Our warehouse customers move pallets between the dock, buffer lanes and packing, and drivers are hard to find. We need a robotic electric pallet truck that drives taught routes by itself and that a person can also lead on foot by a handle.

1. Volume and cost: 300 trucks a year. Parts and assembly should stay under 11,000 euros a truck.
2. Load: 1500 kg, centred 600 mm from the fork face.
3. Pallets: Euro pallets of 800 x 1200 mm, entered from the short side. Their openings are 100 mm high, either side of a centre block 145 mm wide. The pallet must rise at least 70 mm off the floor, within 7 seconds.
4. Room: at most 2000 mm long with the handle parked, 950 mm wide and 1650 mm high. It must turn within a radius of 1.7 m and weigh no more than 400 kg with its battery.
5. Driving: at least 0.9 m/s laden on the level. Ramps are 5 % laden, for 10 m, and 14 % empty.
6. Energy: at least 1.5 hours of laden driving per charge. One person must exchange the battery without tools and lift no more than 16 kg.
7. Route finding: our sites have printed position labels on the ceiling. The truck must use them.
8. Safety: ISO 3691-4. When driving itself, it must stop before it touches a person in its way. A truck without power must still be movable by hand.
9. Led on foot: steering a laden truck at a standstill may take no more than 50 N at the grips. The lowered handle must carry 800 N, because people lean on it.
10. Place of use: indoors, dry, smooth concrete, 5 to 40 °C.

# The design

**What the load does to the truck**

With the forks raised, the load rollers stand 919 mm ahead of the fork face and the drive wheel 260 mm behind it. A load centred at 600 mm therefore puts 1500 x 860 / 1179 = 1094 kg on the rollers, or 5.4 kN a fork, and 406 kg on the drive wheel. With the truck's own weight, I take 6 kN on the drive wheel.

The pallet fixes the forks. They are 170 mm wide and span 540 mm, which leaves a 200 mm gap for the 145 mm block. Lowered, their top is at 90 mm, under the 100 mm opening. A 95 mm lift brings it to 185 mm, so the pallet rises 85 mm.

**Lifting the tips without hydraulics in the forks**

The roller carriers must swing down as the fork frame rises. One way is a ram in each fork. At the start of the lift each carrier needs 5.2 kN x 130 / 30, about 23 kN, or 24 kN with the truck's own weight. At 160 bar that takes a 44 mm plunger. Its barrel would not fit in the 50 mm under the deck, and two rams would have to be kept in step.

I use one upright ram between the rear frame and the fork frame. Upper links and bell cranks, both 170 mm between pins, form a parallelogram. The cranks push two rods that swing the carriers. The rods are 28 x 5 mm tube, 892 mm between pins. They buckle at π² x 206,000 x 25,000 / 892² = 64 kN, against 24 kN.

The ram lifts about 1600 kg, or 15.7 kN. I estimate 17.3 kN with friction in the pivots, which is 138 bar on a 40 mm plunger. The relief valve opens at 160 bar. A pump of 1.3 L/min raises the forks at 17 mm/s, in 5.5 s.

**Forks that stay thin**

Solid forks would be simple but heavy. Each fork is folded from 5 mm S355, 55 mm deep, with two ribs of 8 x 40 mm under its deck. With the load taken as a single point at 600 mm and the rod's pull off-centre, the bending moment is about 2.1 kNm. The ribs raise the section modulus from 8.1 to 12.9 cm³, so the stress falls from 260 to 163 MPa, plus 12 MPa of pull.

The uprights behind the front wall have heels that run 300 mm under the decks and carry the root's moment past the wall. The rocker pushes on them 39 mm outside the forks' middles, which tends to splay the forks. A 40 x 12 mm rib across the wall ties the uprights together.

**One wheel that drives, steers and brakes**

An upright motor with bevel gears would stand where the steering column and its cables must pass. I lay the motor above the wheel, parallel to the axle, so that it turns with the wheel. Two spur stages give 70/14 x 110/19 = 28.95:1. At 2660 rpm the 210 mm wheel runs at 1.0 m/s.

The motor's 3.2 Nm becomes 89 Nm at the wheel, and its 8 Nm peak becomes 222 Nm. With 2 % rolling resistance:

- Level, laden: 360 N x 0.105 m = 38 Nm.
- 5 % laden: 1835 x 9.81 x 0.07 x 0.105 = 132 Nm. This is above the rating, so it suits short ramps only.
- 14 % empty: 55 Nm.

The spring-applied brake gives 8 x 28.95 / 0.105 = 2200 N at the tyre, against 900 N of downhill force on the laden ramp.

Two sprung casters steady the rear corners. They touch the floor at most 95 mm behind the drive axle. The foot of a 14 % ramp lifts them 13 mm of the 20 mm they can rise, so the drive wheel keeps most of its load.

**Steering by servo and by hand**

Turning the laden wheel on the spot takes roughly 0.6 x 6000 x 0.094 / 4 = 85 Nm. By hand alone, 0.27 m from the steering axis, that is over 300 N. A 200 W servo with a 40:1 gearhead and an 18:100 gear pair gives 124 Nm.

A handle with no link to the wheel would also work, but the walker would not feel the wheel's direction. The handle therefore stands on the steering column, with a torque sensor between. The servo follows the sensor and leaves a tenth of the torque, about 31 N, to the hand.

A crossed roller bearing carries the handle's weight and tilt past the sensor. Leaning on the lowered grips gives 800 N x 0.5 m = 400 Nm. The bearing stands 29.5 kN x 85 mm / 2 = 1250 Nm.

In the handle's head a 6 mm spine carries the grips. At the fold, 60 mm wide, it would see 128,000 / 360 = 356 MPa, which is its yield. Two gussets carry the fold, and beyond them the 96 mm wide spine sees 161 MPa.

**Seeing labels and people**

A 60 mm square post carries a head with a camera that looks up at the ceiling labels; the head's cap ends at 1480 mm. One safety scanner looks out 116 mm above the floor through the skirt, and a second sits behind the head. Neither looks toward the forks, so sensors in the fork tips guard that way and the speed there is held to 0.3 m/s. A switching edge surrounds the rear.

The protective field reaches 1.5 m. Laden on a 5 % fall, with a tenth of the brake worn away and rolling resistance left out, the truck slows at (1985 - 900) / 1835 = 0.59 m/s². From 1.05 m/s it needs 0.93 m, plus 0.21 m for response and 0.1 m of allowance: 1.24 m. A field of 1.3 m would leave a margin of only 0.06 m. This one leaves 0.26 m, but makes the truck stop sooner for people who merely cross ahead.

**Making 300 a year within the cost**

Press tools and large castings would not pay back at this volume. The frames are laser-cut plate, folded where needed and welded: S355 in the forks and linkage, mostly S235 in the body. Covers are 2 mm DC01.

Bearing seats that must line up are reamed after welding, so the left side has 32 mm openings for the reamer. The platform that carries the steering is never welded. It is machined loose, then dowelled and screwed under its frame. The drive unit's two mounting dowels stand only 40 mm apart, and in two round holes position errors would make some pairs bind. One of the holes in the drive mount is therefore a slot that points at the other.

The gear case is the one casting made for this truck, in iron. Its cover is cut from flat aluminium plate, which saves a second pattern. Gears are hobbed; all but the steering ring, which is C45, are case-hardened. The handle's shells and small covers are ABS from plain two-plate tools; only the head's cap needs slides.

Motor, servo, power pack, ram, wheels, scanners and safety controller are bought.

**Leads that turn and a battery that slides**

Motor, brake and encoder leads pass through the slewing ring's bore and leave the column by a slot. A free bow up to a tie plate gives slack for 90° of steering each way. The hydraulic hose bends at 90 mm radius and gives as the ram swings.

The 24 V, 60 Ah battery weighs 14 kg. It slides in from the left between four acetal rails onto a floating socket, held by a keeper and a knob screw. Two screws kept beneath it release the brake on a dead truck.

**Building and reaching it**

The rear frame gets its electrics and power pack first, then the slewing ring, drive unit and column. The fork frame arrives with its linkage fitted and is pinned on. Top plate, handle, post, covers and battery follow.

With the face panel off and the forks up, both ram pins and the screws of the power pack and electronics plate are reached through the front wall. To level the forks, the rods' pins are drawn inward and the rod heads turned; half a turn is 0.75 mm. The raised forks must first rest on blocks, because drawing any of these pins or opening the hose lets them drop.

**Check against the brief**

1. Cost: not costed. One ram, laser-cut plate, the flat gear cover and simple moulds serve it, but a priced parts list and assembly times must show less than 11,000 euros before release.
2. 1500 kg: under static load the forks see 163 + 12 = 175 MPa, against the 355 MPa yield of S355, and the rods stay below buckling. Fatigue of the forks' welds isn't shown and has to be worked out before release; a proof load is still to be tested.
3. Pallet: met, 85 mm off the floor. The 5.5 s is calculated from pump flow.
4. Room: met. Length is about 1770 mm, width 842 mm, height 1480 mm, turning radius 1.53 m and mass 335 kg.
5. Driving: 1.0 m/s and both ramps by calculation. The empty truck must raise its forks to cross the crest of the 14 % ramp: the floor there stands up to 0.14 x 1210 / 4 = 42 mm above the line between the wheels, and the lowered forks clear only 35 mm there and 13 mm near the rollers. Motor heating on repeated laden climbs is to be tested.
6. Energy: 360 W at the wheel, taken at 70 % efficiency, plus an assumed 150 W for electronics and steering is about 660 W. 1440 Wh then lasts 2.2 h, to be tested. Battery exchange: met, 14 kg and no tools.
7. Ceiling labels: the camera is provided; reading is to be tested on site.
8. Safety: not met forks first; the rest is to be tested. Forks first, the tip sensors look straight ahead from forks that span 540 mm and miss the edges of an 800 mm pallet. Sensors with wider safety fields must replace them and be shown to cover the full width; their type, place and cost have to be worked out. Pushing a dead truck needs the wheel straight and a wrench. On the level it then takes 360 N laden or 66 N empty, plus the drag of gears and motor, to be tested; if the laden push is too heavy, the load must be lifted off first. After a power failure in a bend the lowered handle must turn the wheel back, at 85 / 0.5 = 170 N plus the servo's drag; if a test finds that too heavy, the truck needs a bar that lengthens the handle.
9. Handle: 31 N is an estimate, to be tested. Under 800 N, 397 mm from the hinge, the stop pin bears on the tube with 800 x 397 / 46.6 / 40 = 170 MPa; a load test must confirm the whole path.
10. Place of use: suited to dry indoor floors; the temperature range is to be tested.

The model that follows has neither the wider fork sensors nor a bar for the handle. I will not release the truck until its cost and the fatigue strength of the forks' welds are shown to suffice, the 1.5 m field is proven, the wider fork sensors are in and proven, and a dead truck's wheel can be straightened by hand.

design.py (build123d, millimetres) builds the pieces and their assembly, and ends with product, the parts list, where each made piece names the folder of its shop programs. Its other words: bodies: what moves as one, the first standing still; joins: how the copies of a body hold; joints: a tree, each at 0 in the pose drawn; stops: copies that meet at the end of a range; loops: pins that close a linkage; couples: gears, screws, belts and cables; rolls: how it runs on the floor; cables: drawn only; order: each copy with the way it comes from, and how far; show: about six seconds of the product at work; along: threaded on before the wire is fixed; carries: the load of its use; yearly: how many are made in a year; spec: the ratings, loads, sizes and flows of such a product; drives: what moves each axis; tools: tool points with their payload. Part 1 of 6:

FILE: design.py
"""Self-driving low-lift pallet truck, 1500 kg, with a tiller for walking operation.

The forks point to -y, the fork face is y = 0 and the forks are drawn raised.
Plates that stand lengthwise are drawn in (y, z), plates that stand crosswise in (x, z).
Turned profiles are lists of (diameter, z) or (diameter, z, chamfer), up the outside and down the bore.
"""
from functools import cache
from math import acos, asin, atan2, cos, degrees, hypot, radians, sin, tan

from build123d import *


SIDES = (1, -1)
PITCH = {3: 0.5, 4: 0.7, 5: 0.8, 6: 1, 8: 1.25, 10: 1.5, 12: 1.75}  # ISO 261 coarse threads
CLEAR = {3: 3.4, 4: 4.5, 5: 5.5, 6: 6.6, 8: 9, 10: 11}  # ISO 273 medium clearance holes
RUN = 0.05  # play of a running fit, off the shaft
SNUG, K5 = 0.02, 0.01  # play of a ground journal, and interference of a ball bearing's seat
FLOAT = 0.5  # side play at each face of a pivot
WELD_FLOAT = 1  # the same, where a link joins the two welded frames
END_PLAY = 1  # between a clevis and its pin's circlip, for the plates' tolerance, the welding and the powder
LEAD = 0.5  # lead-in of bores
DRILL_ON = 3  # pitches of core hole beyond a blind thread
# DIN 471 circlips by shaft: thickness, groove diameter, groove width, ring width, lug height
CIRCLIP = {8: (0.8, 7.6, 0.9, 1.5, 3.2), 12: (1, 11.5, 1.1, 1.8, 3.3), 16: (1, 15.2, 1.1, 2.2, 3.7),
           20: (1.2, 19, 1.3, 2.6, 4), 30: (1.5, 28.6, 1.6, 3.5, 5)}

# Forks
LIFT = 95
FORK_TOP = 90 + LIFT
FORK_L, FORK_W, FORK_H, FORK_T, FORK_R = 1220, 170, 55, 5, 6
FORK_X = (540 - FORK_W) / 2  # the 200 mm gap takes a Euro pallet's 145 mm centre block
NOSE_L, TIP_W, NOSE_H, TIP_H = 90, 78, 52, 33
BELLY = [(-610, FORK_H), (-710, 77), (-850, 77), (-910, 62)]  # (y, depth) of the fork's sides
WINDOW = [(36, -840), (56, -890), (56, -975), (41, -1028)]  # half of the window that the front roller rises into over a sill
SLOT_X, SLOT_Y, SLOT_L, SLOT_W = 46, -735, 56, 24
ROOT_HOLE_D, ROOT_HOLES = 6, [(s * 66, -90) for s in SIDES]  # on the flat, clear of the folds
RIB_X, RIB_T, RIB_H, RIB_END = 53, 8, 40, -765
DOUBLER_L, DOUBLER_T, DOUBLER_UP, DOUBLER_DOWN = 120, 8, 44, 17
TIP_SCREWS = [(s * 16, -1164) for s in SIDES]

# Front wall
PANEL_T, WALL_T, RIM_T, RIM_R = 4, 8, 5, 25
WALL_BACK, RIM_BACK = PANEL_T + WALL_T, 56
WALL_FOOT, WALL_TOP = FORK_TOP - FORK_H, 722
WALL = [(345, WALL_FOOT), (345, 415), (198, WALL_TOP)]
PANEL = [(336, 205, 6), (336, 387, 20), (185, 702, 20)]
PANEL_SCREWS = [(s * x, z) for s in SIDES for x, z in ((300, 235), (300, 400), (67, 635))]
UPRIGHT_X, UPRIGHT_TOP, HEEL_L, HEEL_END_H = 214, 625, 300, 15
WALL_RIB_Z, WALL_RIB_D, WALL_RIB_T = 229, 40, 12  # between the bell cranks' sweep and the ram seats
REAMER_WAY = 32  # width of the openings on the left through which the frames are reamed after welding
TIP_LEAD_X, TIP_LEAD_Z, TIP_LEAD_TOP = FORK_X + 70, 166, 480

# Lift linkage
LUG_T, LINK_T = 20, 10
LINK_X = LUG_T / 2 + WELD_FLOAT  # inner face of a link plate, from the middle of the fork
ARM = 170  # the bell cranks and the upper links form a parallelogram
SWING = degrees(asin(LIFT / 2 / ARM))
ROCKER_AT = (46, 95 + LIFT)
LOWER_AT = (ROCKER_AT[0] + ARM * cos(radians(SWING)), ROCKER_AT[1] - LIFT / 2)
UPPER_AT = (LOWER_AT[0], 560)
LINK_AT = (ROCKER_AT[0], UPPER_AT[1] + LIFT / 2)
CRANK = (32, -48)  # rod pin on the bell crank, with the arm along x
ROCKER_D, ROCKER_BORE, ROCKER_PIN_D, ROCKER_SEAT, ROCKER_PIN_IN = 45, 23, 25, 28, 70
SET_SCREW_X, SET_GROOVE_D, SET_GROOVE_W, PULLER_DEPTH = 152, 21, 9, 16
ROCKER_HALF = UPRIGHT_X - FLOAT
PIN_D, PIN_SEAT = 20, 23
PIVOT_AT = (-820, 32 + LIFT)
CARRIER_L, CARRIER_T, CARRIER_X, CARRIER_HUB_D = 130, 12, 49, 34
CARRIER_HALF = CARRIER_X + CARRIER_T
EAR = (16, 31)  # rod pin on the carrier, with the arm along -x; ear and rod eye pass 4 mm under the deck
ROD_D, ROD_WALL, ROD_EYE_D, ROD_PIN_D, ROD_SEAT, ROD_BUSH_L, ROD_SADDLE = 28, 5, 28, 16, 18, 15, 7
ROD_HEAD_L, ROD_STUD_L, ROD_THREAD_L, ROD_NUT_AT, ROD_NUT_H, ROD_TAP = 50, 80, 58, 88, 10, 45
BOSS_D, BOSS_L = 32, FORK_W / 2 - FORK_T - CARRIER_HALF - FLOAT
ROLLER_D, ROLLER_W, ROLLER_PITCH = 85, 70, 88
ROLLER_SHIM = (20.1, 28, 1)  # DIN 988; it holds a bearing's inner ring on its shoulder, and the roller off the rocking plate
BOGIE_T, BOGIE_X, TRUNNION_D, TRUNNION_AF, SPIGOT_D = 12, ROLLER_W / 2 + ROLLER_SHIM[2], 16, 24, 16
CARRIER_TILT = degrees(asin((PIVOT_AT[1] - ROLLER_D / 2) / CARRIER_L))
RAM_AT, RAM_CLOSED, RAM_EYE_W, RAM_PORT, RAM_PORT_FACE = (45, 330), 240, 53, 55, 44
RAM_TOP = (RAM_AT[0], RAM_AT[1] + RAM_CLOSED + LIFT)
CHANNEL_X = RAM_EYE_W / 2 + WELD_FLOAT
BANJO_H, BANJO_L, BANJO_WAY, HOSE_R = 16, 45, 163, 90  # an EN 857 DN6 hose bends to 75

# Body
BULKHEAD_Y, BULKHEAD_T = 74, 8
BODY_FRONT, BODY_BACK, WING_T = BULKHEAD_Y + BULKHEAD_T, 280, 5
BODY_X, BODY_TOP, TOP_T, DECK_Z, BASE_T, BULKHEAD_Z = 350, 710, 8, 150, 10, 50
SKIRT_Z, SKIRT_T = 35, 6  # low enough to keep a shoe out
TAIL_Z = 42  # the skirt's back clears the foot of a 16 % ramp
SHOULDER_Z = 465
FLANK = [(BODY_X, SHOULDER_Z), (292, 530), (214, BODY_TOP)]  # the body's side, from the shoulder up
SHEET, SHEET_R, FLANK_R, SEAM = 2, 3, 10, 0.5
CHEEK_IN, CHEEK_OUT, CHEEK_BACK = FORK_X - LUG_T / 2, FORK_X + LUG_T / 2, 400
TAIL_Y = 510
PLINTH = [(BODY_X, BODY_FRONT), (BODY_X, 430), (270, TAIL_Y)]
HOOD = [(BODY_X, BODY_BACK + SEAM), (BODY_X, 302), (215, 442)]
BULGE = [(CHEEK_OUT, BODY_BACK + SHEET), (135, BODY_BACK + SHEET), (75, 366)]
SWEEP_R = 172  # the top plate lies under all that the tiller's lugs sweep, so that they cross no edge
WELL_R, WELL_X, WELL_Y = 170, 215, 248  # room for the drive unit and the bell cranks
BUMPER_X, BUMPER_D, BUMPER_H, BUMPER_Z, RAIL_T, RAIL_H, RAIL_R = 421, 30, 40, 75, 5, 34, 20
RAIL = [(BUMPER_X - BUMPER_D, 85), (BUMPER_X - BUMPER_D, 440), (316, TAIL_Y + RAIL_T)]
SPACER_L = BUMPER_X - BUMPER_D - RAIL_T - BODY_X
RAIL_SIDE_Y, RAIL_BACK_X, LEDGE_T = (130, 390), 150, 3
TOP_SCREW_Y, BULGE_SCREW_Z, HOOD_SCREW_Y = (175, 255), (510, 660), (305, 375)
COVER_LUG, COVER_LUG_T = 24, 6
COVER_SCREW_Y = (BODY_FRONT + COVER_LUG / 2, BODY_BACK - WING_T - COVER_LUG / 2)
COVER_FOOT_Z = 200
CASTER_AT, CASTER_HOLES, CASTER_D, CASTER_W, CASTER_TRAIL = (252, 330), 70, 74, 30, 25  # close to the drive axle, for ramps
CASTER_CROWN, CASTER_IN, CASTER_OUT = 48, 20, 10  # the fork's top under the plate, and its travel each way
CASTER_HOUSING_D, CASTER_HOUSING_H = 50, 55  # it stands up through the base plate
BATTERY_X, BATTERY_D, BATTERY_W, BATTERY_H, SLIDE_T = -BODY_X, 128, 178, 292, 6
BATTERY_PLAY = 5  # in height and in width, for a welded bay that holds +-2
BATTERY_Y = (BODY_FRONT + BODY_BACK - WING_T) / 2
SLIDE_L, SLIDE_W, SLIDE_H, SLIDE_LIP, SLIDE_TAPER, SLIDE_HOLES, SLIDE_HOLE_Y = 124, 28, 22, 3, (20, 2), 80, 16
SLIDE_Y = (BATTERY_W + BATTERY_PLAY) / 2 + SLIDE_LIP  # a slide's outer edge, from the battery's middle
SLIDE_X = BATTERY_X + BATTERY_D - SLIDE_L / 2
ROOF_Z, ROOF_T, ROOF_X = DECK_Z + 2 * SLIDE_T + BATTERY_H + BATTERY_PLAY, 8, (-342, -220)
BATTERY_SCREW_Z, KEEPER_W, KEEPER_T, KEEPER_Z = 122, 100, 3, (92.5, 185)
SAFETY_AT, FUSES_AT, ROOF_UNIT_HOLES = (-264, 156), (-264, 236), 72
SOCKET_AT, SOCKET_HOLES = (180, 262), 60
SWITCHGEAR_Y, SWITCHGEAR_Z, SWITCHGEAR_HOLES = 335, (270, 380), 56
PUMP_X, PUMP_Z, PUMP_HOLES, PACK_PORT = 285, 295, 82, (-42, 18)
LIDAR_W, LIDAR_BODY_H, LIDAR_H, LIDAR_SCAN, LIDAR_HOLES, LIDAR_THREAD, LIDAR_PLUG = 80, 50, 86, 66, 60, 12, 18  # a compact safety scanner
LOW_LIDAR_Y, LOW_LIDAR_Z, SHELF_W, SHELF_T = 462, 50, 110, 6  # it scans 116 above the floor, under the top of a lying person
SCAN_SILL, SCAN_END, LIDAR_LEAD_AT = LOW_LIDAR_Z + LIDAR_SCAN - 10, (326, 454), (-100, 425)
RELEASE_WAY, RELEASE_STOW = (60, 40), [(-320, 160), (-300, 160)]  # the cheek's window to the brake, and where its release screws are kept
BUMPER_LEAD_AT = (105, BUMPER_Z + 25)
LIFT_SWITCH_X, STOP_SLOPE, STOP_Y, KEY_Y, GAUGE_Y = 120, 0.7, 160, 230, 192
CUTOUT_AT, MODE_AT, AERIAL_AT = (150, 170), (-118, 168), (-160, 125)
TIE_AT, TIE_WAY, TIE_W, TIE_H, TIE_T = (41, 204), 34, 30, 50, 3
PANEL_HOLE = 22.3  # IEC 60947-5-1 push-button hole

# Steering
STEER_Y, STEER_RANGE = 260, 90
MOUNT_Z, MOUNT_T, MOUNT_D = 360, 20, 210
SLEW_Z, SLEW_BORE, SLEW_OD, SLEW_H, SLEW_IN, SLEW_OUT = MOUNT_Z + MOUNT_T + 2, 90, 210, 25, 112, 187
PLATFORM_T, PLATFORM_SEAT, PLATFORM_BACK, PLATFORM_HOLE = 20, 2, 395, 156
PLATFORM_Z = SLEW_Z + SLEW_H - PLATFORM_SEAT
PLATFORM_TOP = PLATFORM_Z + PLATFORM_T
FRAME_T, FRAME_W, FRAME_BACK, BEAD = 12, 29, 370, 6  # the platform is screwed under this frame, and stands clear of its welds
FRAME_LINE = CHEEK_IN - 17
PLATFORM_SCREWS = [(s * x, y) for s in SIDES for x, y in ((60, 99), (FRAME_LINE, 170), (FRAME_LINE, 265), (FRAME_LINE, 358))]
PLATFORM_DOWELS = [(FRAME_LINE, 220), (FRAME_LINE, 315)]
DOWEL_D, DOWEL_L, DOWEL_HOLE = 8, 24, 8.2
STEER_M, RING_TEETH, STEER_TEETH, RING_H, RING_FACE, RING_HUB = 2, 100, 18, 40, 18, 132
RING_TOP = SLEW_Z + SLEW_H + RING_H
SERVO_WAY, SERVO_PLATE_Z, SERVO_PLATE_T, SERVO_PILOT, SERVO_PCD = 215, 458, 8, 40, 52
SERVO_POSTS = ((44, 215), (44, 295), (44, 150))  # (radius, direction) about the servo
COLUMN_D, COLUMN_WALL, FLANGE_T, COLUMN_RING_T, SENSOR_PCD = 76, 4, 8, 12, 56
PINION_SOCKET, NEEDLE_BEARING = 22, (12, 18, 12)  # HK1212
NEEDLE_SEAT = NEEDLE_BEARING[1] - 0.03  # a drawn cup is held by its interference alone
SENSOR_H, SENSOR_SEAT, SENSOR_DOWEL_PCD = 30, 10, 40  # the tiller's torque sensor, the flange under its screws, and the pins that turn it
HUB_BEARING, HUB_ROLLERS, HUB_IN, HUB_OUT, HUB_SINK = (55, 120, 15), 85, 65, 105, 5.4  # crossed roller bearing: circles of its rollers and screws
CUP_D, CUP_BORE, CUP_FLOOR, CUP_RIM_D, CUP_RIM_T, CUP_SINK = 96, 86, 16, 126, 10, 8.6  # the column head, which carries that bearing round the sensor
HUB_BOSS_T, SENSOR_GAP, RECESS = 13, 1, 2
PILOT_HOLE, PILOT_D, PILOT_L, LEAD_BORE = 30, 29.7, 4, 24  # the pilots in the laser-cut plates, and the way for the tiller's leads
COLUMN_SLOT = (30, 40, 140)  # width, start and end of the cable slot
NOSE_R, NOSE_W, HOME_R, STOP_R, STOP_PIN_D, STOP_ANGLE = 126, 24, 116, 116, 16, 93

# Drive unit, in its own frame: z along the axle, y up from it
WHEEL_D, WHEEL_W, WHEEL_WEB, WHEEL_PCD = 210, 94, (-39, -29), 64
SLOW_M, WHEEL_TEETH, LAY_PINION_TEETH, SHIFT = 2, 70, 14, 0.3
FAST_M, LAY_TEETH, MOTOR_TEETH = 1.5, 110, 19
BACKLASH = 0.1
LAY_Y = SLOW_M * (WHEEL_TEETH + LAY_PINION_TEETH) / 2
MOTOR_Y = LAY_Y + FAST_M * (LAY_TEETH + MOTOR_TEETH) / 2
CASE_BACK, CASE_FLOOR, CASE_RIM, CASE_WALL, CASE_DRAFT, CASE_ROOF = 50, 66, 113, 11, 1.5, 28
CASE_TOP = MOUNT_Z - WHEEL_D / 2
CASE = [(0, 0, 87), (0, LAY_Y, 99), (50, 237, 22), (-50, 237, 22), (0, LAY_Y, 99)]
CASE_OUTSIDE = [(-45, -62, 20), (45, -62, 20), *CASE, CASE[0]]  # its flat bottom clears the floor by 23
CASE_DOWELS = [(s * 88.5, LAY_Y / 2) for s in SIDES]
CASE_DOWEL_D, CASE_DOWEL_L = 5, 20
DOWEL_SLOT = (CASE_DOWEL_D + SNUG, 6, 11)  # width, length and depth of the cover's slot for the second dowel; it points at the first
COVER_T, MOUNT_LINE, MOUNT_SCREW_X, MOUNT_DOWEL_X = 16, 82, (-40, 0, 40), (-20, 20)
HOUSING_SEAT, HOUSING_PCD, HOUSING_FLANGE = 84, 110, 40
MOTOR_PILOT, MOTOR_HOLES, MOTOR_FLANGE, MOTOR_END, MOTOR_SHAFT_D, MOTOR_PIN_Z = 60, 104, 38, -98, 14, 68
BRAKE_L, BRAKE_PCD, ENCODER_HOLES = 43, 90, 58
BIG_BEARING, LAY_BEARING, ROLLER_BEARING = (35, 72, 17), (15, 35, 11), (20, 47, 14)  # 6207, 6202, 6204
LAY_FLOAT = 0.4  # end float of the lay shaft
LAY_RELIEF, END_CAP_H = 28, 4  # behind each lay bearing; in the case it runs through for the press's anvil, and a 28 x 4 end cap shuts it
BIG_BEARING_Z, SEAL_Z, SEAL_BORE = (-8, 43), -16, 40
WHEEL_GEAR_Z, LAY_PINION_Z, LAY_GEAR_Z, MOTOR_PINION_Z = (60, 68, 90), (67, 91), (93, 97, 111, 112), (56, 96, 112)
WHEEL_KEY, LAY_KEY = (8, 7, 28, 4), (5, 5, 16, 3)  # DIN 6885: width, height, length, depth in the shaft
WHEEL_SEAT, LAY_SEAT, WHEEL_KEY_Z, LAY_KEY_Z = 30, 17, 75, 102.5
WHEEL_FIT, LAY_FIT = WHEEL_SEAT + 0.04, LAY_SEAT + 0.03  # the gears are shrunk on: the seats carry the reversing torque, and the keys back them up

# Tiller; its own frame has y up the tube and z toward the forks
HUB_Z, HUB_T, HUB_R, HUB_NOTCH, HUB_COVER_H, HUB_COVER_X = BODY_TOP + 2, 10, 90, 58, 26, 68
TILLER_AT, TILLER_LEAN, TILLER_RANGE = (365, 758), 8, 80
TILLER_W, TILLER_D, TILLER_WALL, TILLER_FOOT, TILLER_TOP = 60, 50, 2.5, -18, 240
HUB_LUG_T, TILLER_BOSS_D, TILLER_PIN_D, SMALL_PIN_D, SLEEVE_D = 8, 20, 12, 8, 12
HUB_LUG_X = TILLER_W / 2 + FLOAT
STRUT_L, STRUT_STROKE, STRUT_EYE_T = 245, 80, 10
STRUT_TOP, STRUT_REACH, STRUT_DROP = (207, 10), 55, 35  # its lower eye ends STRUT_DROP under the lowered tube's axis
STRUT_SLOT = (20, 152)  # width and end of the strut's slot
TILLER_STOP, STOP_SLOT_W = (45, -12), 8.6  # a pin through the tube runs in a slot of each lug
CAM_R, CAM_T, DRIVING, CAM_GAP = 38, 20, (15, 65), 2  # the part of the tiller's swing in which the cam faces its switch
TILLER_SWITCH, TILLER_SWITCH_HOLES = (12, 26, 16), (12, 22)  # its size, and its screws behind its face
SWITCH_BRACKET_T, SWITCH_BRACKET_FOOT, SWITCH_SLOT_X, SWITCH_SLOT_PITCH, SWITCH_SETTING = 3, 29, -23, 8, 2
HEAD_TILT, SPINE_T, SPINE_R, SPINE_TAB = 20, 6, 6, 35
GUSSET_T, GUSSET_L, GUSSET_KNEE = 4, 44, (38, 30)
GRIP_D, GRIP_WALL, GRIP_R = 25, 2, 38
GRIP = [(20, 160), (100, 160), (208, 122), (170, 25), (TILLER_W / 2, 25)]
POD_WALL, POD_FOOT, POD_TOP, PARTING = 3, -30, 202, GRIP_D / 2
DRAFT, CORE_DRAFT, SHUT_DRAFT = 2, 0.5, 3  # of moulded walls, of bosses, and where steel shuts on steel
# (y, width, back, front, corner radius) of the tiller head's sections
POD = [(POD_FOOT - 1, 108, -13, 56, 18), (-18, 128, -18, 62, 24), (5, 140, -21, 66, 28), (40, 142, -21, 68, 28), (80, 138, -20, 69, 28),
       (112, 122, -19, 69, 27), (138, 96, -19, 69, 24), (168, 84, -18, 68, 22), (POD_TOP + 1, 78, -16, 62, 20)]
POD_SCREWS = [(s * x, y) for s in SIDES for x, y in ((36, 62), (21, 189))]
POD_BOSSES = {62: (-19, 67), 189: (-14.2, 63.7)}  # by y: where the screw bosses end in the back and in the front wall
INSERT_D, INSERT_L = 6, 8  # the hole that an M5 heat-set insert asks for, and its length
STANDOFF_L, STANDOFF_STUD, STANDOFF_DEPTH = 50, 8, 10  # M5, between the spine and the front shell's bosses
THROTTLE_AT, THUMB_X, THUMB_D, THUMB_W, THROTTLE_D = (164, 49), 49, 44, 32, 8
THROTTLE_SCREWS, BELLY_SCREWS = [(s * 9, 163) for s in SIDES], [(s * 9, 188) for s in SIDES]
BELLY_N, BELLY_TRAVEL, BELLY_SEAT, PLUNGER_D, PLUNGER_L = 22, 4, 10, 10, 50
BELLY_SWITCH_Y, BELLY_SWITCH_H, BELLY_BAR_T, PAD_SCREWS = (147, 196.5), 33, 4, [(s * 19, 0) for s in SIDES]
HORN_AT, HORN_SEAT, HORN_TRAVEL = (0, 138), -18.5, 1.5
ROCKER_SWITCH_Y, ROCKER_SWITCH_Z, ROCKER_SWITCH, PADDLE_Z, PADDLE_TILT = 128, 69.1, (46, 13), -1, 8
TILLER_BOARD, TILLER_BOARD_Y, BOARD_T, BOARD_LIFT, BOARD_INSET = (58, 84), 92, 1.6, 8, 5

# Post and sensor head
POST_W, POST_WALL, POST_Y, FOOT_W, FOOT_D, FOOT_T = 60, 3, 117, 200, 70, 12
FOOT_SCREWS = [(s * 85, POST_Y + k * 18) for s in SIDES for k in SIDES]
POST_HOLE = 46
HEAD_Z, HEAD_FLOOR_T, HEAD_W, HEAD_FRONT, HEAD_BACK = 1220, 4, 176, 64, 152
HEAD_Y = (HEAD_FRONT + HEAD_BACK) / 2
CAP_Z, CAP_H, CAP_W, CAP_D, CAP_WALL, CAP_SCREW_Z, CAP_SEAT_X = 1428, 52, 204, 112, 3, 1456, 100.5
CAP_R, CAP_EDGE = 18, 15
HEAD_TOP = CAP_Z + CAP_H - CAP_WALL - 2
HIGH_LIDAR_Y, GUARD_H, GUARD_D, LAMP_Z = 196, 82, 48, 1372
GUARD_ROOF = (LIDAR_W / 2 + 4, LIDAR_H + 6)  # behind the head the guard rises over the scanner
HEAD_GROMMET_AT = (-64, HEAD_Z + HEAD_FLOOR_T + LIDAR_PLUG)
CAMERA_Z, CAMERA_HOLES, BRACKET_SCREW_X, BRACKET_DROP, GLASS_D = 1405, 30, 20, 30, 50
CLINCH_HOLE = 5.4  # for an M4 self-clinching nut

# Electronics plate, seen from the rear
TRAY_W, TRAY_Z, TRAY_T = 316, (475, 698), 8
TRAY_SCREWS = [(s * 110, z) for s in SIDES for z in (505, 670)]
CONTROLLER_AT, COMPUTER_AT, UNIT_HOLES, UNIT_FOOT = (-80, 535), (80, 535), (132, 92), 4
CONTROLLER_STUDS = (-44, -22, 0, 22, 44)  # B+, B-, U, V, W
MODULE_X, MODULE_Z, MODULE_HOLES = (-42, -118), 648, 78
CONTROL_BOARD, CONTROL_BOARD_AT = (150, 90), (78, 648)
SOCKET_PITCH, SOCKET_ROW = 26, 37
# The control board's sockets, along its lower and its upper edge
SOCKET_ROWS = (("hydraulics", "sensors", "signals", "safety", "supply"), ("converter", "controller", "tiller", "torque sensor", "computer"))
TILLER_SOCKETS = {"truck": (0, -35), "throttle": (-21, 29), "horn button": (-11, 29), "lift rocker": (0, 29), "belly switch": (13, 29)}


# ---------------------------------------------------------------- drawing aids

def turn(point, angle, about=(0, 0)):
    """A point turned by an angle about the origin, then moved to a place."""
    c, s = cos(radians(angle)), sin(radians(angle))
    return about[0] + point[0] * c - point[1] * s, about[1] + point[0] * s + point[1] * c


def ring(pcd, count, start=0, about=(0, 0)):
    return [turn((pcd / 2, 0), start + k * 360 / count, about) for k in range(count)]


def grid(width, height, about=(0, 0)):
    return [(about[0] + i * width / 2, about[1] + j * height / 2) for i in SIDES for j in SIDES]


def both(half):
    """The right half of an outline, followed by its mirror image."""
    return [*half, *[(-x, *rest) for x, *rest in reversed(half)]]


def lengthwise(x, at=(0, 0), angle=0):
    """Place whose sketch plane is (y, z) and whose axis runs along +x."""
    return Plane.YZ.offset(x).location * Location(at, angle)


def crosswise(y, at=(0, 0)):
    """Place whose sketch plane is (x, z) and whose axis points to the forks."""
    return Plane.XZ.offset(-y).location * Location(at)


def pointing(at, way):
    return Plane(origin=at, z_dir=way).location


FLIP = Location((0, 0, 0), (0, 180, 0))


def outline(*corners):
    """A polygon; a third number rounds that corner."""
    with BuildSketch() as flat:
        Polygon(*[c[:2] for c in corners], align=None)
        for x, y, *radius in corners:
            if radius:
                fillet(flat.vertices().sort_by_distance((x, y, 0))[0], radius[0])
    return flat.sketch


def window(x0, x1, y0, y1, radius):
    return outline((x0, y0, radius), (x1, y0, radius), (x1, y1, radius), (x0, y1, radius))


def tangent(first, second):
    """Ends of the outer tangent from one circle (x, y, radius) to the next, going anticlockwise."""
    (x0, y0, r0), (x1, y1, r1) = first, second
    angle = degrees(atan2(y1 - y0, x1 - x0) - acos((r0 - r1) / hypot(x1 - x0, y1 - y0)))
    return turn((r0, 0), angle, (x0, y0)), turn((r1, 0), angle, (x1, y1))


def belt(*circles):
    """An outline drawn taut round circles (x, y, radius), listed anticlockwise."""
    runs = [tangent(a, b) for a, b in zip(circles, circles[1:] + circles[:1])]
    with BuildSketch() as flat:
        with BuildLine():
            for (a, b), (c, _) in zip(runs, runs[1:] + runs[:1]):
                TangentArc(b, c, tangent=Line(a, b) % 1)
        make_face()
    return flat.sketch


def strip(path, t, r):
    """Section of a bent sheet that lies to the left of a path; r is the inner radius of the bends."""
    ways = [(Vector(b[:2]) - Vector(a[:2])).normalized() for a, b in zip(path, path[1:])]
    near, far = [], []
    for point, before, after in zip(path, ways[:1] + ways, ways + ways[-1:]):
        mitre = Vector(0, 0, 1).cross(before + after) * (t / (1 + before.dot(after)))
        bend = before.cross(after).Z
        radii = [(), ()] if abs(bend) < 1e-6 else [(r + t,), (r,)] if bend > 0 else [(r,), (r + t,)]
        near.append((*point[:2], *radii[0]))
        far.append((point[0] + mitre.X, point[1] + mitre.Y, *radii[1]))
    return outline(*near, *reversed(far))


def flange(start, end, leg, t, r):
    """A leg folded down from an edge of a sheet whose top is z = 0; leg is drawn as (along the edge, z)."""
    start, end = Vector(start), Vector(end)
    along = (end - start).normalized()
    out = along.cross(Vector(0, 0, 1))
    with BuildPart() as fold:
        with BuildSketch(Plane(start - Vector(0, 0, r + t), x_dir=out, z_dir=-along)):
            Circle(r + t)
            Circle(r, mode=Mode.SUBTRACT)
            Rectangle(2 * (r + t), 2 * (r + t), align=Align.MIN, mode=Mode.INTERSECT)
        extrude(amount=-(end - start).length)
        with BuildSketch(Plane(start + out * r, x_dir=along, z_dir=out)):
            add(outline(*leg))
        extrude(amount=t)
    return fold.part


def chamfered(profile):
    """The (radius, z) points of a turned profile."""
    spots, points = [Vector(c[0] / 2, c[1]) for c in profile], []
    for k, (_, _, *size) in enumerate(profile):
        here, neighbours = spots[k], (spots[k - 1], spots[(k + 1) % len(spots)])
        points += [here + (other - here).normalized() * size[0] for other in neighbours] if size else [here]
    return [(p.X, p.Y) for p in points]


def section(profile):
    """Half section of a turned piece, ready to revolve about z."""
    return Plane.XZ * outline(*chamfered(profile))


def sleeve(outside, bore, z0, z1, edge=LEAD):
    return [(bore, z0, edge), (outside, z0, edge), (outside, z1, edge), (bore, z1, edge)]


def cut_holes(d, points):
    """Round holes in the open sketch."""
    with Locations(*[tuple(p) for p in points]):
        Circle(d / 2, mode=Mode.SUBTRACT)


def sink(profile, places):
    """Cuts a round hole at each place of the open part; its mouth is z = 0 and it runs to -z."""
    with BuildPart() as tool:
        revolve(section([(0, 0), *profile, (0, profile[-1][1])]), axis=Axis.Z)
    with Locations(*places):
        add(tool.part, mode=Mode.SUBTRACT)


def plain(d, depth):
    return [(d, 0), (d, -depth)]


def reamed(d, depth):
    """A through hole with a lead-in at each end."""
    return [(d + 2 * LEAD, 0), (d, -LEAD), (d, LEAD - depth), (d + 2 * LEAD, -depth)]


def tapped(d, depth):
    """A blind thread and the core hole beyond it."""
    return [*plain(d, depth), (d - PITCH[d], -depth), (d - PITCH[d], -depth - DRILL_ON * PITCH[d])]


def countersunk(d, depth, hole=None):
    """Seat of an ISO 10642 screw."""
    hole = hole or CLEAR[d]
    return [(2.24 * d, 0), (hole, hole / 2 - 1.12 * d), (hole, -depth)]


def counterbored(d, depth, head, sunk):
    return [*plain(head, sunk), (CLEAR[d], -sunk), (CLEAR[d], -depth)]


def on(z, points):
    return [Location((x, y, z)) for x, y in points]


def tooth_gap(module, teeth, shift):
    """One gap of an involute gear with a pressure angle of 20 degrees; it lies on +x."""
    pitch, pressure = module * teeth / 2, radians(20)
    base, tip, root = pitch * cos(pressure), tip_d(module, teeth, shift) / 2 + 0.1, pitch - module * (1.25 - shift)
    roll = lambda r: tan(acos(min(base / r, 1))) - acos(min(base / r, 1))
    width = module * (radians(90) - 2 * shift * tan(pressure)) + BACKLASH
    radii = [root + (tip - root) * k / 6 for k in range(7)]
    flank = [turn((r, 0), degrees(width / (2 * pitch) + roll(r) - roll(pitch))) for r in radii]
    other = [(x, -y) for x, y in flank]
    with BuildSketch() as gap:
        with BuildLine():
            Spline(*flank)
            Spline(*other)
            RadiusArc(other[0], flank[0], -root)
            RadiusArc(other[-1], flank[-1], -tip)
        make_face()
    return gap.sketch


def cut_teeth(module, teeth, z0, z1, shift=0):
    """Cuts the gaps into the open part, leaving a tooth on +x."""
    with BuildPart() as gap:
        extrude(Plane.XY.offset(z0) * tooth_gap(module, teeth, shift), amount=z1 - z0, dir=(0, 0, 1))
    with PolarLocations(0, teeth, start_angle=180 / teeth):
        add(gap.part, mode=Mode.SUBTRACT)


def tip_d(module, teeth, shift=0):
    return module * (teeth + 2 + 2 * shift)


def meshing(angle, teeth, other_teeth, way):
    """Angle of a gear that meshes with one standing at an angle; way points from that one to this."""
    return way + 180 + 180 / other_teeth + (way - angle) * teeth / other_teeth


def block(width, depth, z0, z1, at=(0, 0), radius=0, mode=Mode.ADD):
    """An upright block in the open part."""
    with BuildPart() as box:
        with BuildSketch(Plane.XY.offset(z0)):
            with Locations(at):
                RectangleRounded(width, depth, radius) if radius else Rectangle(width, depth)
        extrude(amount=z1 - z0)
    add(box.part, mode=mode)


def post(d, z0, z1, places=(Location(),), mode=Mode.ADD):
    """Round bars in the open part, along the z axis of each place."""
    with Locations(*[place * Location((0, 0, (z0 + z1) / 2)) for place in places]):
        Cylinder(d / 2, abs(z1 - z0), mode=mode)


def turned(profile):
    with BuildPart() as part:
        revolve(section(profile), axis=Axis.Z)
    return part.part


def tapered(d, z0, z1, angle=CORE_DRAFT):
    """A round boss or core pin that is d across at z0 and widens toward z1."""
    return turned([(0, z0), (d, z0), (d + 2 * abs(z1 - z0) * tan(radians(angle)), z1), (0, z1)])


def dome(base, height, edge, wall=0):
    """A drafted block with a rounded top, less a wall at its sides and top."""
    with BuildPart() as body:
        with BuildSketch():
            add(base)
            if wall:
                offset(amount=-wall)
        extrude(amount=height - wall, taper=DRAFT)
        fillet(body.edges().group_by(Axis.Z)[-1], edge - wall)
    return body.part


# ---------------------------------------------------------------- places that follow from the sizes

CRANK_AT = turn(CRANK, -SWING, ROCKER_AT)
EAR_AT = turn(EAR, CARRIER_TILT, PIVOT_AT)
BOGIE_AT = turn((-CARRIER_L, 0), CARRIER_TILT, PIVOT_AT)
ROD_L = hypot(CRANK_AT[0] - EAR_AT[0], CRANK_AT[1] - EAR_AT[1])
ROD_TILT = degrees(atan2(CRANK_AT[1] - EAR_AT[1], CRANK_AT[0] - EAR_AT[0]))
ROD_TUBE_END = round(ROD_L - ROD_NUT_AT - ROD_NUT_H)
AXIS = (0, STEER_Y)
SERVO_AT = turn((STEER_M * (RING_TEETH + STEER_TEETH) / 2, 0), SERVO_WAY, AXIS)
POSTS = [turn((r, 0), way) for r, way in SERVO_POSTS]
STOP_PINS = [turn((STOP_R, 0), 90 + s * (STOP_ANGLE + degrees(asin((NOSE_W + STOP_PIN_D) / 2 / STOP_R))), AXIS) for s in SIDES]
MID_WALL = [(x, y, r - CASE_WALL / 2) for x, y, r in CASE]
UPPER_FLANK = [sum(v) / 2 for v in zip(*tangent(MID_WALL[1], MID_WALL[2]))]
CASE_SCREWS = both([(51, -69), turn((MID_WALL[0][2], 0), -15), (MID_WALL[1][2], LAY_Y), tuple(UPPER_FLANK), (30, 243)])
SENSOR_SCREWS, CUP_SCREWS, SENSOR_DOWELS = ring(SENSOR_PCD, 4), ring(SENSOR_PCD, 4, 45), ring(SENSOR_DOWEL_PCD, 2, 45)
HUB_SCREWS, HUB_BEARING_SCREWS = ring(HUB_IN, 8, 22.5), ring(HUB_OUT, 8)
HUB_BEARING_Z = HUB_Z - HUB_BOSS_T - HUB_BEARING[2]
SENSOR_Z = HUB_BEARING_Z - SENSOR_GAP - SENSOR_H
CUP_Z = SENSOR_Z - CUP_FLOOR
SWITCH_FACE, SWITCH_Z = TILLER_AT[0] - CAM_R - CAM_GAP - STEER_Y, TILLER_AT[1] - HUB_Z - HUB_T  # on the hub plate, level with the tiller's pin
SWITCH_Y = SWITCH_FACE - 16
SWITCH_SCREWS = [(SWITCH_FACE - back, SWITCH_Z) for back in TILLER_SWITCH_HOLES]
SWITCH_BRACKET_SCREWS = [(SWITCH_SLOT_X, SWITCH_Y + s * SWITCH_SLOT_PITCH / 2) for s in SIDES]
STRUT_ANGLE = TILLER_RANGE + degrees(asin(STRUT_DROP / STRUT_REACH))
STRUT_FOOT = turn((STRUT_REACH, 0), -STRUT_ANGLE)  # in the tiller's frame
TILLER = Location((0, *TILLER_AT), (90 - TILLER_LEAN, 0, 0))
TILLER_HEAD = TILLER * Location((0, TILLER_TOP, -TILLER_D / 2), (-HEAD_TILT, 0, 0))
DRIVE = lengthwise(0, (STEER_Y, WHEEL_D / 2))
TRAY = Plane((0, BODY_FRONT, 0), x_dir=(-1, 0, 0), z_dir=(0, 1, 0)).location
TILLER_BOARD_HOLES = grid(*[v - 2 * BOARD_INSET for v in TILLER_BOARD])
CONTROL_BOARD_HOLES = grid(*[v - 2 * BOARD_INSET for v in CONTROL_BOARD])
BOARD_SOCKETS = {name: ((k - 2) * SOCKET_PITCH, side * SOCKET_ROW) for side, row in zip((-1, 1), SOCKET_ROWS) for k, name in enumerate(row)}
UNIT_SCREWS = grid(*UNIT_HOLES, CONTROLLER_AT) + grid(*UNIT_HOLES, COMPUTER_AT)
MODULE_SCREWS = [(x, MODULE_Z + s * MODULE_HOLES / 2) for x in MODULE_X for s in SIDES]


def beside_tiller(point):
    """A point (y, z) of the tiller's frame as (y, z) of the truck."""
    return turn(point, 90 - TILLER_LEAN, TILLER_AT)


def on_flank(face, share, y, side=1):
    """A place on the outside of the body's side: face 0 is upright, 1 the shoulder, 2 the slope."""
    a, b = [Vector(side * x, y, z) for x, z in [(BODY_X, DECK_Z), *FLANK][face:face + 2]]
    return Plane(a + (b - a) * share, x_dir=(0, side, 0), z_dir=Vector(0, side, 0).cross(b - a)).location


def cover_screws(side):
    spots = [(1, 0.5), (2, 0.45)] + [(0, (COVER_FOOT_Z - DECK_Z) / (SHOULDER_Z - DECK_Z))] * (side > 0)
    return [on_flank(face, share, y, side) for face, share in spots for y in COVER_SCREW_Y]


def rail_screws(x, y):
    """Places on the sides and on the back of the bumper rail or the skirt, whose faces lie at x and y."""
    return ([pointing((s * x, k, BUMPER_Z), (s, 0, 0)) for s in SIDES for k in RAIL_SIDE_Y],
            [pointing((s * RAIL_BACK_X, y, BUMPER_Z), (0, 1, 0)) for s in SIDES])


ANCHOR_AT, STOP_AT = beside_tiller(STRUT_FOOT), beside_tiller(TILLER_STOP)
STOP_PLACE = on_flank(2, STOP_SLOPE, STOP_Y)
KEY_PLACE, GAUGE_PLACE = [on_flank(2, STOP_SLOPE, y, -1) for y in (KEY_Y, GAUGE_Y)]
HUB_COVER_SCREWS = [(s * HUB_COVER_X, 0) for s in SIDES]
TOP_SCREWS = [(s * FORK_X, y) for s in SIDES for y in TOP_SCREW_Y]
HOOD_SCREWS = [(s * FORK_X, y) for s in SIDES for y in HOOD_SCREW_Y]
BULGE_SCREWS = [pointing((s * FORK_X, BODY_BACK + SHEET, z), (0, 1, 0)) for s in SIDES for z in BULGE_SCREW_Z]
CASTER_PLACES = [(s * CASTER_AT[0], CASTER_AT[1]) for s in SIDES]
CASTER_SCREWS = [p for at in CASTER_PLACES for p in grid(CASTER_HOLES, CASTER_HOLES, at)]
SLIDE_SCREWS = grid(SLIDE_HOLES, 2 * (SLIDE_Y - SLIDE_HOLE_Y), (SLIDE_X, BATTERY_Y))
FRONT_SLIDE_SCREWS, REAR_SLIDE_SCREWS = [p for p in SLIDE_SCREWS if p[1] < BATTERY_Y], [p for p in SLIDE_SCREWS if p[1] > BATTERY_Y]
ROOF_UNIT_FEET = [(s * ROOF_UNIT_HOLES / 2, 0) for s in SIDES]
ROOF_UNIT_SCREWS = [turn(p, 0, at) for at in (SAFETY_AT, FUSES_AT) for p in ROOF_UNIT_FEET]
LIFT_SWITCH_HOLES = [(LIFT_SWITCH_X, ROCKER_AT[1] - drop) for drop in (0, LIFT)]  # they face the rocker tube with the forks up and down
SOCKET_SCREWS = [(SOCKET_AT[0] + s * SOCKET_HOLES / 2, SOCKET_AT[1]) for s in SIDES]
SWITCHGEAR_SCREWS = [(SWITCHGEAR_Y + s * SWITCHGEAR_HOLES / 2, z) for z in SWITCHGEAR_Z for s in SIDES]
PUMP_SCREWS = [(PUMP_X + s * PUMP_HOLES / 2, PUMP_Z) for s in SIDES]
LIDAR_SCREWS = grid(LIDAR_HOLES, LIDAR_HOLES)
CAMERA_SCREWS = [(s * CAMERA_HOLES / 2, 0) for s in SIDES]


# ---------------------------------------------------------------- fork frame

def make_fork():
    """Folded channel with a tapered nose; the origin is the middle of its top at the fork face.

    Each side is butt-welded to the nose's leg, from outside and inside, from the corner relief down to its lower edge,
    and dressed flush outside: these two seams carry a load on the tip into the sides.
    """
    fold, relief, lap = FORK_T + FORK_R, 2.5, 3.5
    slant = Vector(TIP_W / 2 - FORK_W / 2, -NOSE_L).normalized()
    apex = Vector(FORK_W / 2 - fold, NOSE_L - FORK_L + fold * tan(asin(-slant.X) / 2))
    tip = Vector(TIP_W / 2, -FORK_L) + Vector(slant.Y, -slant.X) * fold
    end = tip + slant * ((FORK_L + tip.Y) / -slant.Y)
    side_start, nose_start = apex + Vector(0, relief), apex + slant * relief
    side_l, nose_l = PANEL_T - side_start.Y, (tip - nose_start).length
    corner = [(0, -fold), (0, -fold - 3), (-lap, -fold - 5), (-lap, -NOSE_H)]  # below a corner relief the legs leave a V for their weld, whose bead is not drawn
    side = [*corner, *[(y - side_start.Y, -depth, 40) for y, depth in reversed(BELLY)], (side_l, -FORK_H), (side_l, -fold)]
    nose = [*corner, (nose_l, -TIP_H, 5), (nose_l, -fold)]
    reverse = lambda leg, length: [(length - s, *rest) for s, *rest in leg]
    left = lambda p: Vector(-p.X, p.Y)
    root = Vector(apex.X, PANEL_T)
    with BuildPart() as fork:
        with BuildSketch():
            add(outline(*both([(end.X, end.Y), (apex.X, apex.Y), (root.X, root.Y)])))
            add(outline(*both([(x, y, 12) for x, y in WINDOW])), mode=Mode.SUBTRACT)
            with Locations(*[(s * SLOT_X, SLOT_Y) for s in SIDES]):
                RectangleRounded(SLOT_W, SLOT_L, 5, mode=Mode.SUBTRACT)
        extrude(amount=-FORK_T)
        add(flange(side_start, root, side, FORK_T, FORK_R))
        add(flange(left(root), left(side_start), reverse(side, side_l), FORK_T, FORK_R))
        add(flange(tip, nose_start, reverse(nose, nose_l), FORK_T, FORK_R))
        add(flange(left(nose_start), left(tip), nose, FORK_T, FORK_R))
        sink(plain(PIN_D + 0.6, FORK_W), [lengthwise(FORK_W / 2, (PIVOT_AT[0], PIVOT_AT[1] - FORK_TOP))])
        sink(countersunk(4, FORK_T), on(0, TIP_SCREWS))
        sink(plain(ROOT_HOLE_D, FORK_T), on(0, ROOT_HOLES))
    return fork.part


def make_fork_rib():
    with BuildPart() as rib:
        with BuildSketch():
            add(outline((PANEL_T, 0), (RIB_END, 0), (RIB_END, -RIB_H / 2), (RIB_END + 60, -RIB_H, 20), (PANEL_T, -RIB_H)))
        extrude(amount=RIB_T)
    return rib.part


def make_fork_doubler():
    """Backs the fork's side round the pivot boss, which is its origin."""
    with BuildPart() as doubler:
        with BuildSketch():
            add(outline(*both([(28, -DOUBLER_DOWN, 5), (DOUBLER_L / 2, 5, 10), (DOUBLER_L / 2, DOUBLER_UP, 10)])))
            with Locations((0, -BOSS_D / 2)):
                SlotCenterToCenter(BOSS_D, BOSS_D + 0.4, rotation=90, mode=Mode.SUBTRACT)
        extrude(amount=DOUBLER_T)
    return doubler.part


BOSS = sleeve(BOSS_D, PIN_D + 0.2, 0, BOSS_L)  # the play takes up the error of the welding jig
BOSS_PIN_Z = (BOSS_L - DOUBLER_T) / 2


def make_pivot_boss():
    with BuildPart() as boss:
        revolve(section(BOSS), axis=Axis.Z)
        sink(plain(5, BOSS_D), [pointing((0, -BOSS_D / 2, BOSS_PIN_Z), (0, -1, 0))])
    return boss.part


def make_front_wall():
    inner, outer, top = FORK_X - 24, UPRIGHT_X + LUG_T, FORK_TOP - FORK_T
    notch = [(inner, WALL_FOOT), (inner, top, 8), (outer, top), (outer, WALL_FOOT)]  # for the push rod and the upright's heel
    with BuildPart() as wall:
        with BuildSketch():
            add(outline(*both([*notch, WALL[0], *[(*p, RIM_R + RIM_T) for p in WALL[1:]]])))
            with Locations((0, WALL_TOP - 12.5)):
                SlotOverall(130, 9, mode=Mode.SUBTRACT)
            for s in SIDES:  # hand holes to the ram's two pins
                add(window(s * 50, s * 140, RAM_TOP[1] - 20, RAM_TOP[1] + 30, 10), mode=Mode.SUBTRACT)
                add(window(s * 50, s * 140, RAM_AT[1] - 40, RAM_AT[1] + 40, 10), mode=Mode.SUBTRACT)
            cut_holes(18, PUMP_SCREWS)  # with the forks up, the pack's and the electronics' screws come out through these
            cut_holes(14, [p for p in TRAY_SCREWS if p[1] < UPPER_AT[1]])
            cut_holes(12, [(s * TIP_LEAD_X, TIP_LEAD_Z) for s in SIDES])
            cut_holes(5, PANEL_SCREWS)
        extrude(amount=WALL_T)
    return wall.part


def make_face_panel():
    with BuildPart() as panel:
        with BuildSketch():
            add(outline(*both(PANEL)))
        extrude(amount=PANEL_T)
        sink(countersunk(5, PANEL_T, 5.8), on(PANEL_T, PANEL_SCREWS))
    return panel.part


def make_wall_rim():
    foot, knee, top = [Vector(-x, z) for x, z in WALL]
    with BuildPart() as rim:
        with BuildSketch():
            add(strip(both(WALL), RIM_T, RIM_R))
        extrude(amount=RIM_BACK - WALL_BACK)
        for start, end, (y, z) in ((foot, knee, ROCKER_AT), (knee, top, RAM_TOP)):  # notches for the reamers
            along = (end - start).normalized()
            with BuildSketch(Plane(start + along * ((z - start.Y) / along.Y), x_dir=(0, 0, 1), z_dir=(along.Y, -along.X, 0))):
                SlotCenterToCenter(2 * (RIM_BACK - y), REAMER_WAY)
            extrude(amount=2 * RIM_T, both=True, mode=Mode.SUBTRACT)
    return rim.part

def make_upright():
    """An L in one piece: its heel runs on under the fork's deck, beside the outer rib, and carries the root's moment past the wall."""
    (y, z), deck = ROCKER_AT, FORK_TOP - FORK_T
    with BuildPart() as upright:
        with BuildSketch():
            add(outline((WALL_BACK, deck), (-HEEL_L, deck), (-HEEL_L, deck - HEEL_END_H, 5), (-HEEL_L / 3, WALL_FOOT, 100), (y - 16, WALL_FOOT, 20),
                        (y + 26, z - 18, 20), (y + 26, z + 30, 20), (50, z + 110, 40), (50, UPRIGHT_TOP - 70, 20), (26, UPRIGHT_TOP), (WALL_BACK, UPRIGHT_TOP)))
        extrude(amount=LUG_T)
        sink(reamed(ROCKER_SEAT, LUG_T), on(LUG_T, [ROCKER_AT]))
    return upright.part


def make_wall_rib():
    """Lies across the wall's back from upright to upright, and keeps the push of the rods from splaying the forks."""
    with BuildPart() as rib:
        with BuildSketch():
            Rectangle(2 * UPRIGHT_X, WALL_RIB_D, align=(Align.CENTER, Align.MIN))
        extrude(amount=WALL_RIB_T)
    return rib.part


def make_link_lug():
    reach = LINK_AT[0] - WALL_BACK
    with BuildPart() as lug:
        with BuildSketch():
            add(belt((0, 0, 24), (-reach, 30, 20), (-reach, -30, 20)))
            with Locations((-reach, 0)):
                Rectangle(reach, 4 * reach, align=(Align.MAX, Align.CENTER), mode=Mode.SUBTRACT)
        extrude(amount=LUG_T)
        sink(reamed(PIN_SEAT, LUG_T), on(LUG_T, [(0, 0)]))
    return lug.part


def make_ram_channel():
    y, z = RAM_TOP
    with BuildPart() as channel:
        with BuildSketch():
            add(outline((WALL_BACK, 530), (28, 530), (y + 25, z - 30, 20), (y + 25, z + 25, 20),
                        (RIM_BACK, WALL_TOP - RIM_T), (WALL_BACK, WALL_TOP - RIM_T)))
        extrude(amount=LINK_T)
        sink(reamed(PIN_D, LINK_T), on(LINK_T, [RAM_TOP]))
    return channel.part


# ---------------------------------------------------------------- lift linkage

ROCKER_TUBE = [(ROCKER_PIN_D, -ROCKER_HALF, LEAD), (ROCKER_D, -ROCKER_HALF, 1), (ROCKER_D, ROCKER_HALF, 1), (ROCKER_PIN_D, ROCKER_HALF, LEAD),
               (ROCKER_PIN_D, ROCKER_HALF - ROCKER_PIN_IN - 2), (ROCKER_BORE, ROCKER_HALF - ROCKER_PIN_IN - 2),
               (ROCKER_BORE, ROCKER_PIN_IN + 2 - ROCKER_HALF), (ROCKER_PIN_D, ROCKER_PIN_IN + 2 - ROCKER_HALF)]
SET_SCREWS = [pointing((0, -ROCKER_D / 2, s * SET_SCREW_X), (0, -1, 0)) for s in SIDES]
ROCKER_PIN_L = LUG_T + FLOAT + ROCKER_PIN_IN
SET_GROOVE = [UPRIGHT_X + LUG_T - SET_SCREW_X - s * SET_GROOVE_W / 2 for s in SIDES]
ROCKER_PIN = [(0, 0), (ROCKER_PIN_D - RUN, 0, 1), (ROCKER_PIN_D - RUN, SET_GROOVE[0]), (SET_GROOVE_D, SET_GROOVE[0]), (SET_GROOVE_D, SET_GROOVE[1]),
              (ROCKER_PIN_D - RUN, SET_GROOVE[1]), (ROCKER_PIN_D - RUN, ROCKER_PIN_L, 1), (0, ROCKER_PIN_L)]
CARRIER_PIN = [(0, -FORK_W / 2), (PIN_D - RUN, -FORK_W / 2, 1), (PIN_D - RUN, FORK_W / 2, 1), (0, FORK_W / 2)]
CARRIER_PIN_Z = CARRIER_HALF + FLOAT + BOSS_PIN_Z
CARRIER_HUB = sleeve(CARRIER_HUB_D, PIN_SEAT, -CARRIER_HALF, CARRIER_HALF)
ROD_EYE = sleeve(ROD_EYE_D, ROD_SEAT, FLOAT - CARRIER_X, CARRIER_X - FLOAT)
ROD_STUD = [(0, 0), (20, 0, 5), (20, ROD_STUD_L, 1.5), (0, ROD_STUD_L)]  # M20 x 1.5; the large chamfer takes the weld
TRUNNION_L = CARRIER_HALF + FLOAT - BOGIE_X - BOGIE_T
TRUNNION = [(0, -TRUNNION_L - BOGIE_T), (10, -TRUNNION_L - BOGIE_T, 0.7), (10, -TRUNNION_L - 2), (8.6, -TRUNNION_L - 2), (8.6, -TRUNNION_L),  # M10 x 1
            (TRUNNION_D - RUN, -TRUNNION_L, 0.3), (TRUNNION_D - RUN, 0), (TRUNNION_AF + 4, 0), (TRUNNION_AF + 4, 6, 2), (0, 6)]
AXLE_HALF = [(SPIGOT_D - RUN, BOGIE_X + 3, 0.3), (SPIGOT_D - RUN, BOGIE_X), (ROLLER_BEARING[0] + K5, BOGIE_X, LEAD),
             (ROLLER_BEARING[0] + K5, ROLLER_W / 2 - ROLLER_BEARING[2]), (25, ROLLER_W / 2 - ROLLER_BEARING[2], 0.3)]
ROLLER_AXLE = [(0, -BOGIE_X - 3), *[(d, -z, *c) for d, z, *c in AXLE_HALF], *reversed(AXLE_HALF), (0, BOGIE_X + 3)]


def headed_pin(d, grip):
    """Profile of a pin whose head bears on z = 0, with a circlip groove behind the grip."""
    _, groove, width, _, _ = CIRCLIP[d]
    head, edge, end = d + 2 * min(4, d / 4), min(1, d / 16), -grip - width - 3
    return [(0, end), (d - RUN, end, edge), (d - RUN, -grip - width), (groove, -grip - width), (groove, -grip),
            (d - RUN, -grip), (d - RUN, 0), (head, 0), (head, min(4, d / 4 + 1), LEAD), (0, min(4, d / 4 + 1))]


HUB_W = 2 * (HUB_LUG_X + HUB_LUG_T)
LINK_GRIP, RAM_GRIP, ROD_GRIP, HUB_GRIP, STRUT_GRIP = [
    clevis + END_PLAY for clevis in (2 * (LINK_X + LINK_T), 2 * (CHANNEL_X + LINK_T), 2 * CARRIER_HALF, HUB_W, TILLER_W)]
LINK_PIN, RAM_PIN, ROD_PIN = headed_pin(PIN_D, LINK_GRIP), headed_pin(PIN_D, RAM_GRIP), headed_pin(ROD_PIN_D, ROD_GRIP)
TILLER_PIN, LUG_PIN, STRUT_PIN = headed_pin(TILLER_PIN_D, HUB_GRIP), headed_pin(SMALL_PIN_D, HUB_GRIP), headed_pin(SMALL_PIN_D, STRUT_GRIP)


def make_rocker_tube():
    with BuildPart() as tube:
        revolve(section(ROCKER_TUBE), axis=Axis.Z)
        sink(plain(8, ROCKER_D / 2), SET_SCREWS)
    return tube.part


def make_bell_crank():
    with BuildPart() as crank:
        with BuildSketch():
            add(belt((0, 0, 32), (*CRANK, 21), (ARM, 0, 22)))
            cut_holes(ROCKER_D + 0.4, [(0, 0)])
        extrude(amount=LINK_T)
        sink(reamed(PIN_D, LINK_T), on(LINK_T, [CRANK, (ARM, 0)]))
    return crank.part


def make_rocker_pin():
    """It sits deep in the rocker tube and turns in the upright's bush; a set screw holds it by its groove, and it is drawn by the thread in its end."""
    with BuildPart() as pin:
        revolve(section(ROCKER_PIN), axis=Axis.Z)
        sink(tapped(10, PULLER_DEPTH), [FLIP])
    return pin.part


def make_upper_link():
    with BuildPart() as link:
        with BuildSketch():
            SlotCenterPoint((ARM / 2, 0), (ARM, 0), 42)
        extrude(amount=LINK_T)
        sink(reamed(PIN_D, LINK_T), on(LINK_T, [(0, 0), (ARM, 0)]))
    return link.part


def make_link_pin():
    return turned(LINK_PIN)


def make_ram_pin():
    return turned(RAM_PIN)


def make_rod_pin():
    return turned(ROD_PIN)


def make_push_rod():
    """Tube along z from the middle of its eye, with a saddle for the eye and an M20 x 1.5 thread for the stud."""
    with BuildPart() as rod:
        with BuildSketch(Plane.XY.offset(ROD_SADDLE)):
            Circle(ROD_D / 2)
            Circle(ROD_D / 2 - ROD_WALL, mode=Mode.SUBTRACT)
        extrude(amount=ROD_TUBE_END - ROD_SADDLE)
        post(ROD_EYE_D, -ROD_D, ROD_D, [Rotation(0, 90, 0)], Mode.SUBTRACT)
        sink([*plain(20, ROD_TAP), (18.5, -ROD_TAP), (18.5, -ROD_TAP - 5)], on(ROD_TUBE_END, [(0, 0)]))
    return rod.part


def make_rod_eye():
    return turned(ROD_EYE)


def make_rod_head():
    """Eye for the bell crank's pin; half a turn of its stud in the tube sets the rod's length by 0.75, to level the forks."""
    with BuildPart() as head:
        with BuildSketch():
            add(belt((0, 0, 22), (-ROD_HEAD_L, 0, 10)))
            with Locations((-ROD_HEAD_L, 0)):
                Rectangle(ROD_HEAD_L, ROD_HEAD_L, align=(Align.MAX, Align.CENTER), mode=Mode.SUBTRACT)
        extrude(amount=LUG_T)
        sink(reamed(PIN_SEAT, LUG_T), on(LUG_T, [(0, 0)]))
    return head.part


def make_rod_stud():
    return turned(ROD_STUD)


def make_carrier_arm():
    with BuildPart() as arm:
        with BuildSketch():
            add(belt((0, 0, 23), (*EAR, ROD_EYE_D / 2), (-CARRIER_L, 0, 19)))
            cut_holes(CARRIER_HUB_D + 0.4, [(0, 0)])
        extrude(amount=CARRIER_T)
        sink(reamed(ROD_PIN_D, CARRIER_T), on(CARRIER_T, [EAR]))
        sink(reamed(TRUNNION_D + 2, CARRIER_T), on(CARRIER_T, [(-CARRIER_L, 0)]))
    return arm.part


def make_carrier_hub():
    return turned(CARRIER_HUB)


def make_carrier_pin():
    with BuildPart() as pin:
        revolve(section(CARRIER_PIN), axis=Axis.Z)
        sink(plain(5, PIN_D), [pointing((0, -PIN_D / 2, CARRIER_PIN_Z), (0, -1, 0))])
    return pin.part


def make_rocking_plate():
    with BuildPart() as plate:
        with BuildSketch():
            add(belt((-ROLLER_PITCH / 2, 0, 19), (0, 0, 24), (ROLLER_PITCH / 2, 0, 19), (0, 0, 24)))
            cut_holes(10, [(0, 0)])
        extrude(amount=BOGIE_T)
        sink(countersunk(10, BOGIE_T, SPIGOT_D), on(BOGIE_T, [(s * ROLLER_PITCH / 2, 0) for s in SIDES]))
    return plate.part


def make_roller_axle():
    with BuildPart() as axle:
        revolve(section(ROLLER_AXLE), axis=Axis.Z)
        sink([(13, 0), (10, -1.5), *tapped(10, 18)[1:]], [end * Location((0, 0, BOGIE_X + 3)) for end in (Location(), FLIP)])
    return axle.part


def make_trunnion():
    with BuildPart() as trunnion:
        revolve(section(TRUNNION), axis=Axis.Z)
        with BuildSketch():
            RegularPolygon(TRUNNION_AF / 2, 6, major_radius=False)
        extrude(amount=TRUNNION_L + BOGIE_T, both=True, mode=Mode.INTERSECT)
    return trunnion.part


# ---------------------------------------------------------------- rear frame and covers

def flank():
    return [(*p, FLANK_R + SHEET) for p in FLANK]
